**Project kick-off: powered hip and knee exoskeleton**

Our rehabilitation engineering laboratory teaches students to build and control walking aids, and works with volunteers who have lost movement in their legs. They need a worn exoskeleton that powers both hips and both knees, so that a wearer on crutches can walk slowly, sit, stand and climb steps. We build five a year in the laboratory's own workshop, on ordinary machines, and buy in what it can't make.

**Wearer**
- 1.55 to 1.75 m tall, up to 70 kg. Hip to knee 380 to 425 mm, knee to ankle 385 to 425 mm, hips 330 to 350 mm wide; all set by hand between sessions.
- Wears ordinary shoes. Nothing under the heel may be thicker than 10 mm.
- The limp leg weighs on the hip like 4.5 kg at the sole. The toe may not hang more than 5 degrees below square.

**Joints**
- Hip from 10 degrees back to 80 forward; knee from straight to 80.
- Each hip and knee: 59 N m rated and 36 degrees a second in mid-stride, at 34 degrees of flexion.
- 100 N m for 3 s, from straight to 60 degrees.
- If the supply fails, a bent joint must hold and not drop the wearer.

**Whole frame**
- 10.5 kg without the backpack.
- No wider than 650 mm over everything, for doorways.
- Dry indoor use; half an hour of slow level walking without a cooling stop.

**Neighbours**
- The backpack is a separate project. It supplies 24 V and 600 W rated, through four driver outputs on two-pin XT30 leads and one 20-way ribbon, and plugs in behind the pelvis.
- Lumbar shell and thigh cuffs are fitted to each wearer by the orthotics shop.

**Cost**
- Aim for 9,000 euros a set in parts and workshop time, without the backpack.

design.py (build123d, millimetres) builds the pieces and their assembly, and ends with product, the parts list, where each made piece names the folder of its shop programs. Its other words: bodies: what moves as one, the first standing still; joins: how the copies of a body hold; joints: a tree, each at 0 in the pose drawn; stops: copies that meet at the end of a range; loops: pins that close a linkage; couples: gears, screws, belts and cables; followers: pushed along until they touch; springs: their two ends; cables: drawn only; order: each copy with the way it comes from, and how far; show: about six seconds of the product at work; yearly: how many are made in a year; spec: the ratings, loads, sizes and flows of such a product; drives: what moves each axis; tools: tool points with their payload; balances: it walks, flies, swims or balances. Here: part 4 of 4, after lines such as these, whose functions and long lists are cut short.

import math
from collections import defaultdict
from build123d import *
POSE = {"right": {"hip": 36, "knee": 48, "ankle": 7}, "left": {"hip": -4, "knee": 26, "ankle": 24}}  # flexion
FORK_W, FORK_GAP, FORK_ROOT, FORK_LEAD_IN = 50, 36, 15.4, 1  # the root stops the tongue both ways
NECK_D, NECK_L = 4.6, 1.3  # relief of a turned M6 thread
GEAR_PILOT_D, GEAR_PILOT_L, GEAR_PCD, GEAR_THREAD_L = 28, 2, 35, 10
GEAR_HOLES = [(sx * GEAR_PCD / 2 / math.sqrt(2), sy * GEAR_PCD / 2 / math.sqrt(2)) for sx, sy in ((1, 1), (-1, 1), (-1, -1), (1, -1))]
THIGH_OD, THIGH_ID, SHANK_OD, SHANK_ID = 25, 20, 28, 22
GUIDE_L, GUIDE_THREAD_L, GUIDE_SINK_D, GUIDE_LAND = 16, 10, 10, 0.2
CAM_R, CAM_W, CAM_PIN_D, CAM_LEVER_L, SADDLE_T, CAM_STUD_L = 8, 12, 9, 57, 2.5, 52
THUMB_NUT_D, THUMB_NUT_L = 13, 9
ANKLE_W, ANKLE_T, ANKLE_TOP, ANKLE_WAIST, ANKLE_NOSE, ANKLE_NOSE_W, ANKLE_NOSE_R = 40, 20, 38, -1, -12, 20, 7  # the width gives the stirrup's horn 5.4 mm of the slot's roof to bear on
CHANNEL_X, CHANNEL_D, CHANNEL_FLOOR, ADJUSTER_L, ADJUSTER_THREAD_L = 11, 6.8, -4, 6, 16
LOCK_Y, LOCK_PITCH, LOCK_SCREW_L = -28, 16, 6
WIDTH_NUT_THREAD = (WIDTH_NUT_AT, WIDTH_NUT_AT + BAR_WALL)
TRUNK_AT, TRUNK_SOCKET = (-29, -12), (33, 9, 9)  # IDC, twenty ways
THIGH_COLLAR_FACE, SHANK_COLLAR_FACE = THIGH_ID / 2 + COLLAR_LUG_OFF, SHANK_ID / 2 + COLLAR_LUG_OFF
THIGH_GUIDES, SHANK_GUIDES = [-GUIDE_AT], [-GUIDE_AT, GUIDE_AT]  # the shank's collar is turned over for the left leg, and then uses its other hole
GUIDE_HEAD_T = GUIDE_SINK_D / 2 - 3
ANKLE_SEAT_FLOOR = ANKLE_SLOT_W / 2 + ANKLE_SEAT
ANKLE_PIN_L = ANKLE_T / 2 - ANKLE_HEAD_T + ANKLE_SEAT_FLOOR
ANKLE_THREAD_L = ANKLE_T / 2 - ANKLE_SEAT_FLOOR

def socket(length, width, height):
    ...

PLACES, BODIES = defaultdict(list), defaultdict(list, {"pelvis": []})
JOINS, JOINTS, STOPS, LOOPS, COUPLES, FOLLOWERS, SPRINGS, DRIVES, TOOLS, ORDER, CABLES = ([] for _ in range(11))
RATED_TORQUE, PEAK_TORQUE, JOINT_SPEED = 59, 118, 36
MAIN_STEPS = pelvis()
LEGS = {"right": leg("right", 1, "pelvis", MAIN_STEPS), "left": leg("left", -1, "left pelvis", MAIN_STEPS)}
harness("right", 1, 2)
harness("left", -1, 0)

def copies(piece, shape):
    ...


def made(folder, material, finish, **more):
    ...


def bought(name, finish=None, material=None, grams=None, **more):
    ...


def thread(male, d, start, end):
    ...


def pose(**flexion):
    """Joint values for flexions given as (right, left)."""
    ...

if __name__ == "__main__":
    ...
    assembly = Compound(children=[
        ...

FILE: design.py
        *copies("Trunk socket", socket(*TRUNK_SOCKET)),  # Trunk socket
    ])

AL6061, AL7075, POLYMER, CREAM, DARK = "aluminium 6061-T6", "aluminium 7075-T6", "acetal (POM)", "#e2bf8c plastic", "blackened steel"
GEARMOTOR = "DC motor 24 V 150 W with planetary gearbox 42 mm 15:1, shaft 12 x 17.5, and optical encoder 500 counts"
CAM, STRAP = "quick-release cam lever M5 x 52", "hook-and-loop cinch strap 38 mm with steel loop and tab"
THRUST_BEARING = "double-row angular contact ball bearing 3001-2RS, 12 x 28 x 12"

product = {
    "name": "Powered hip and knee exoskeleton with lead screw drives",
    "yearly": 5,
    "pieces": {
        "Hip fork": made("hip_fork", AL7075, "aluminium"),
        "Knee fork": made("knee_fork", AL7075, "aluminium"),
        "Tongue knuckle": made("tongue_knuckle", AL7075, "aluminium"),
        "Lever plate": made("lever_plate", AL7075, "#b4b4b6 aluminium"),
        "Motor block": made("motor_block", POLYMER, CREAM),
        "Thrust spindle": made("thrust_spindle", "steel C45", DARK),
        "Bearing spacer": made("bearing_spacer", AL6061, "aluminium"),
        "Coupling": made("coupling", AL7075, "aluminium"),
        "Lead screw": made("lead_screw", "steel C45", "steel"),
        "Nut block": made("nut_block", POLYMER, CREAM),
        "Lead nut": made("lead_nut", "bronze CuSn12", "bronze"),
        "Thigh socket": made("thigh_socket", AL7075, "aluminium"),
        "Thigh inner tube": made("thigh_inner_tube", AL7075, "aluminium"),
        "Thigh outer tube": made("thigh_outer_tube", AL7075, "aluminium"),
        "Shank outer tube": made("shank_outer_tube", AL7075, "aluminium"),
        "Shank inner tube": made("shank_inner_tube", AL7075, "aluminium"),
        "Shank socket": made("shank_socket", AL6061, "aluminium"),
        "Thigh collar": made("thigh_collar", AL6061, "aluminium", threads=[thread(False, 6, (0, THIGH_COLLAR_FACE, z), (0, THIGH_OD / 2, z)) for z in THIGH_GUIDES]),
        "Shank collar": made("shank_collar", AL7075, "aluminium", threads=[thread(False, 6, (0, SHANK_COLLAR_FACE, z), (0, SHANK_OD / 2, z)) for z in SHANK_GUIDES]),
        "Guide screw": made("guide_screw", "steel C45", DARK, threads=[thread(True, 6, (0, 0, -GUIDE_HEAD_T - NECK_L), (0, 0, -GUIDE_THREAD_L))]),
        "Ankle body": made("ankle_body", AL7075, "aluminium", threads=[thread(False, 6, (0, ANKLE_SEAT_FLOOR, 0), (0, ANKLE_T / 2, 0))]),
        "Ankle adapter": made("ankle_adapter", AL7075, "aluminium"),
        "Ankle screw": made("ankle_screw", "steel C45", "nickel steel", threads=[thread(True, 6, (0, 0, -ANKLE_PIN_L - NECK_L), (0, 0, -ANKLE_PIN_L - ANKLE_THREAD_L))]),
        "Stop screw": made("stop_screw", "steel C45", DARK, threads=[thread(True, 8, (0, 0, 0), (0, 0, -ADJUSTER_L))]),
        "Right rear spring": made("right_rear_spring", "spring steel", "steel"),
        "Right front spring": made("right_front_spring", "spring steel", "steel"),
        "Left rear spring": made("left_rear_spring", "spring steel", "steel"),
        "Left front spring": made("left_front_spring", "spring steel", "steel"),
        "Right stirrup": made("right_stirrup", "stainless steel 420", "stainless steel"),
        "Left stirrup": made("left_stirrup", "stainless steel 420", "stainless steel"),
        "Right shoe insert": made("right_shoe_insert", "PA12", "#1e1e20 plastic"),
        "Left shoe insert": made("left_shoe_insert", "PA12", "#1e1e20 plastic"),
        "Right calf cuff": made("right_calf_cuff", "PA12", "#2a2a2c plastic"),
        "Left calf cuff": made("left_calf_cuff", "PA12", "#2a2a2c plastic"),
        "Cuff band": made("cuff_band", AL7075, "aluminium"),
        "Shin pad": made("shin_pad", "foam", "black foam"),
        "Hip post": made("hip_post", AL7075, "aluminium"),
        "Pelvic tube": made("pelvic_tube", AL6061, "aluminium"),
        "Right rear sleeve": made("right_rear_sleeve", AL6061, "aluminium"),
        "Left rear sleeve": made("left_rear_sleeve", AL6061, "aluminium"),
        "Inner member": made("inner_member", AL6061, "aluminium"),
        "Outer member": made("outer_member", AL6061, "aluminium"),
        "Width gib": made("width_gib", "stainless spring steel 301", "stainless steel"),
        "Gib nut": made("gib_nut", "stainless steel 304", "stainless steel"),
        "Width barrel": made("width_barrel", POLYMER, "#404046 plastic"),
        "Width knob": made("width_knob", AL6061, "aluminium"),
        "Thrust bar": made("thrust_bar", AL6061, "aluminium"),
        "Width nut": made("width_nut", AL6061, "aluminium", threads=[thread(False, 8, *[(0, y, 0) for y in WIDTH_NUT_THREAD])]),
        "Junction board": made("junction_board", "FR4", "green"),
        "Junction tray": made("junction_tray", "PA12", "dark grey plastic"),
        "Junction lid": made("junction_lid", "PA12", "dark grey plastic"),
        "Nut cap": made("nut_cap", POLYMER, CREAM),
        "Left shank outer tube": made("left_shank_outer_tube", AL7075, "aluminium"),
        "Gearhead": bought(GEARMOTOR, "black paint", "steel", 240, threads=[thread(False, 4, (x, y, 0), (x, y, -GEAR_THREAD_L)) for x, y in GEAR_HOLES]),
        "Gearhead shaft": bought(GEARMOTOR, "steel", "steel", 120),
        "Motor ring": bought(GEARMOTOR, "aluminium", "aluminium", 11),
        "Motor housing": bought(GEARMOTOR, "black paint", "steel", 330),
        "Motor end ring": bought(GEARMOTOR, "aluminium", "aluminium", 7),
        "Motor rotor": bought(GEARMOTOR, "copper", "copper and steel", 135),
        "Encoder": bought(GEARMOTOR, "black plastic", "PC", 20),
        "Bearing inner ring": bought(THRUST_BEARING, "steel", "bearing steel 100Cr6", 8),
        "Bearing outer ring": bought(THRUST_BEARING, "steel", "bearing steel 100Cr6", 23),
        "Motor terminal": bought("flag receptacle 2.8 x 0.5 with sleeve, 14 A, 25 A peak", "black plastic", "brass", 0.3),
        "Pivot screw": bought("shoulder screw 8 x 50, M6, ISO 7379, 12.9", DARK, "alloy steel 12.9", 27, threads=[thread(True, 6, (0, 0, -FORK_W - 2.6), (0, 0, -FORK_W - 11))]),
        "Pivot bush": bought("flanged composite bush 8 x 10 x 7.5, flange 15", "tin-plated steel", "mild steel strip with sintered bronze and PTFE lining", 2.33),
        "Pivot washer": bought("large washer M6, ISO 7093", "zinc steel", "steel", 2.8),
        "Spring pin": bought("slotted spring pin ISO 8752 4 x 26, heavy duty, 11.24 kN", DARK, "spring steel", 1.53),
        "Shank spring pin": bought("slotted spring pin ISO 8752 4 x 28, heavy duty, 11.24 kN", DARK, "spring steel", 1.65),
        "Coupling pin": bought("slotted spring pin ISO 8752 5 x 24, heavy duty, 17.54 kN", DARK, "spring steel", 2.19),
        "Post pin": bought("slotted spring pin ISO 8752 6 x 35, heavy duty, 26.04 kN", DARK, "spring steel", 4.63),
        "Sleeve pin": bought("slotted spring pin ISO 8752 6 x 32, heavy duty, 26.04 kN", DARK, "spring steel", 4.22),
        "Width stop pin": bought("slotted spring pin ISO 8752 4 x 35, heavy duty, 11.24 kN", DARK, "spring steel", 2.06),
        "Fork dowel": bought("ISO2338 4x12"),
        "Collar key": bought("parallel key DIN6885 A 4 x 4 x 32, steel C45", "bright steel", "steel C45", 3.9),
        "Lever bolt": bought("ISO4762 M8x65", DARK),
        "Bright lever bolt": bought("ISO4762 M8x65", "zinc steel"),
        "Gearhead screw": bought("ISO4762 M4x45", "zinc steel"),
        "Gearhead washer": bought("large washer M4, ISO 7093, 12 x 1", "zinc steel", "steel", 0.77),
        "Nut bolt": bought("ISO7380 M5x50", "zinc steel"),
        "Hip nut bolt": bought("ISO4762 M5x55", "zinc steel"),
        "Screw M5x10": bought("ISO4762 M5x10", DARK),
        "Screw M5x25": bought("ISO4762 M5x25", DARK),
        "Jack screw": bought("ISO4762 M5x6", "zinc steel"),
        "Dark jack screw": bought("ISO4762 M5x6", DARK),
        "Screw M6x16": bought("ISO4762 M6x16", DARK),
        "Bright screw M6x16": bought("ISO4762 M6x16", "zinc steel"),
        "Screw M6x20": bought("ISO4762 M6x20", DARK),
        "Pinch screw": bought("ISO4762 M6x20", "zinc steel"),
        "Hoop bolt": bought("ISO4762 M5x20", "zinc steel"),
        "Mount screw": bought("ISO4762 M6x20", "zinc steel"),
        "Bar screw with thread lock": bought("ISO7380 M5x12", "zinc steel"),
        "Bar washer": bought("large washer M5, ISO 7093, 15 x 1.2", "zinc steel", "steel", 1.46),
        "Width lock screw": bought("nylon button head screw M5 x 6", "black plastic", "PA6", 0.3, threads=[thread(True, 5, (0, 0, 0), (0, 0, -LOCK_SCREW_L))]),
        "Width stop screw": bought("ISO7380 M5x8", "zinc steel"),
        "Gib screw": bought("ISO4026 M5x6", DARK),
        "Box screw": bought("ISO7380 M4x12", "zinc steel"),
        "Cuff screw": bought("ISO10642 M5x12", "zinc steel"),
        "Shell screw": bought("ISO7380 M4x14", DARK),
        "Insert screw": bought("ISO10642 M4x8", "zinc steel"),
        "Adjuster": bought("ISO4026 M8x6", DARK),
        "Lid screw": bought("TAPPING 2.9x13"),
        "Lock nut M5": bought("ISO7040 M5", "zinc steel"),
        "Lock nut M6": bought("ISO7040 M6", "zinc steel"),
        "Lock nut M8": bought("ISO7040 M8", "zinc steel"),
        "Knob nut": bought("ISO4035 M8", "zinc steel"),
        "Nut washer": bought("ISO7089 M5", "zinc steel"),
        "Ball": bought("BALL 6"),
        "Width screw": bought("ROD M8x310"),
        "Cam lever": bought(CAM, "aluminium", "aluminium", 12),
        "Cam stud": bought(CAM, "zinc steel", "steel", 13, threads=[thread(True, 5, (0, 0, -CAM_STUD_L / 2), (0, 0, -CAM_STUD_L))]),
        "Cam saddle": bought(CAM, "aluminium", "aluminium", 1),
        "Thumb nut": bought("knurled thumb nut M5, 13 x 9", "aluminium", "aluminium", 3, threads=[thread(False, 5, (0, 0, 0), (0, 0, THUMB_NUT_L))]),
        "Right cuff strap": bought(STRAP, "black fabric", "fabric", 10, flexible=True),
        "Right strap tab": bought(STRAP, "black fabric", "fabric", 2, flexible=True),
        "Left cuff strap": bought(STRAP, "black fabric", "fabric", 10, flexible=True),
        "Left strap tab": bought(STRAP, "black fabric", "fabric", 2, flexible=True),
        "Strap loop": bought(STRAP, "zinc steel", "steel", 5),
        "Strap rivet": bought("tubular rivet 4 x 0.6 x 7, flat head", DARK, "steel", 0.6, set=True),
        "Cable clip": bought("self-adhesive cable clip 20 x 12", "black plastic", "PA6", 1),
        "Cable tie": bought("cable tie 3.6 x 200, nylon, 180 N", "black plastic", "pa66", 0.96, flexible=True),
        "Grommet": bought("cable grommet for a 19 mm hole", "black rubber", "rubber EPDM", 0.7),
        "Blind grommet": bought("blind grommet for a 19 mm hole", "black rubber", "rubber EPDM", 1.2),
        "Slot edging": bought("grommet strip for a 3 mm wall, 30 long", "black rubber", "rubber EPDM", 0.2),
        "Ribbon plug": bought("IDC plug and line socket, 10 pins, 1 A", "#2f5f8f plastic", "PA6", 3),
        "Encoder socket": bought("JST XA header, 6 pins, 3 A", "white plastic", "PA6", 0.6),
        "Encoder plug": bought("JST XA latching plug, 6 pins, 3 A", "white plastic", "PA6", 0.6),
        "Motor socket": bought("XT30 board socket, 2 pins, 15 A, 30 A peak", "yellow plastic", "PA6", 1),
        "Motor plug": bought("XT30 plug, 2 pins, 15 A, 30 A peak", "yellow plastic", "PA6", 1),
        "Trunk socket": bought("IDC box header, 20 pins, 1 A", "black plastic", "PA6", 2),
    },
    "bodies": dict(BODIES),
    "joins": JOINS,
    "joints": JOINTS,
    "stops": STOPS,
    "loops": LOOPS,
    "couples": COUPLES,
    "followers": FOLLOWERS,
    "springs": SPRINGS,
    "drives": DRIVES,
    "tools": TOOLS,
    "balances": True,  # it is worn, and the wearer balances it with crutches; lumbar shell and thigh cuffs are not fitted
    # The backpack is a cabinet of its own and is not fitted; its leads plug into the junction board.
    # Rail 24 V, slow fuse of 40 A: backpack battery, through the contactor that the latching stop button opens, to four reversing drivers of 10 A and 20 A peak, held to 60 A together.
    # Rail 5 V, 0.5 A: the backpack's logic supply, which the stop leaves on, by the 20-way header J9 and a resettable fuse to the encoders, 55 mA each.
    # Motors, 24 V 150 W, 6 A rated and 20 A for 3 s: drivers 1 to 4 (left hip, left knee, right hip, right knee) by XT30 sockets J21 to J24, the board, J11 to J14 and two 1.5 mm2 cores each.
    # Encoders, 500 counts, RS-422: counter inputs 1 to 4 by J9, the board, J1 to J4, a round lead of three pairs and the encoder's own ribbon.
    # No fans or limit switches, and no brakes yet: each motor must get a spring-applied one, whose feed has to be agreed with the backpack project.
    # Until then a bent joint hangs on its screw, which locks itself over a friction of 0.09, while its greased bronze nut has 0.10 to 0.15; brushes and gearhead add their drag, and a stopped driver also shorts its motor.
    # Each joint is homed off the wearer, with the frame hanging, at 1.5 A on its extension stop. The counts are stored as the supply drops, and the locked screws keep them true;
    # without a stored count, the drivers give no more than those 1.5 A. In use the controller stays a degree short of each stop.
    "cables": CABLES,
    "order": ORDER + MAIN_STEPS,  # steel screws go into tapped metal with thread locker, lead screws are greased, sliding tubes go in degreased and stay dry, and the leads are threaded last
    "show": [
        {"move": pose(hip=(18, -14), knee=(5, 14), ankle=(-2, 13)), "seconds": 1.3},
        {"move": pose(hip=(-4, 24), knee=(8, 58), ankle=(2, 0)), "seconds": 1.3},
        {"move": pose(hip=(-14, 18), knee=(14, 5), ankle=(13, -2)), "seconds": 1.5},
        {"move": pose(hip=(55, -4), knee=(70, 8), ankle=(0, 2)), "seconds": 2.1},
        {"move": pose(**{name: [POSE[side][name] for side in POSE] for name in POSE["right"]}), "seconds": 0.7},
    ],
    "spec": {
        "grams": 10500,
        "volts": 24,
        "watts": 600,
        "loads": [{"joint": drive["joint"], "newton_metres": RATED_TORQUE} for drive in DRIVES],
    },
}
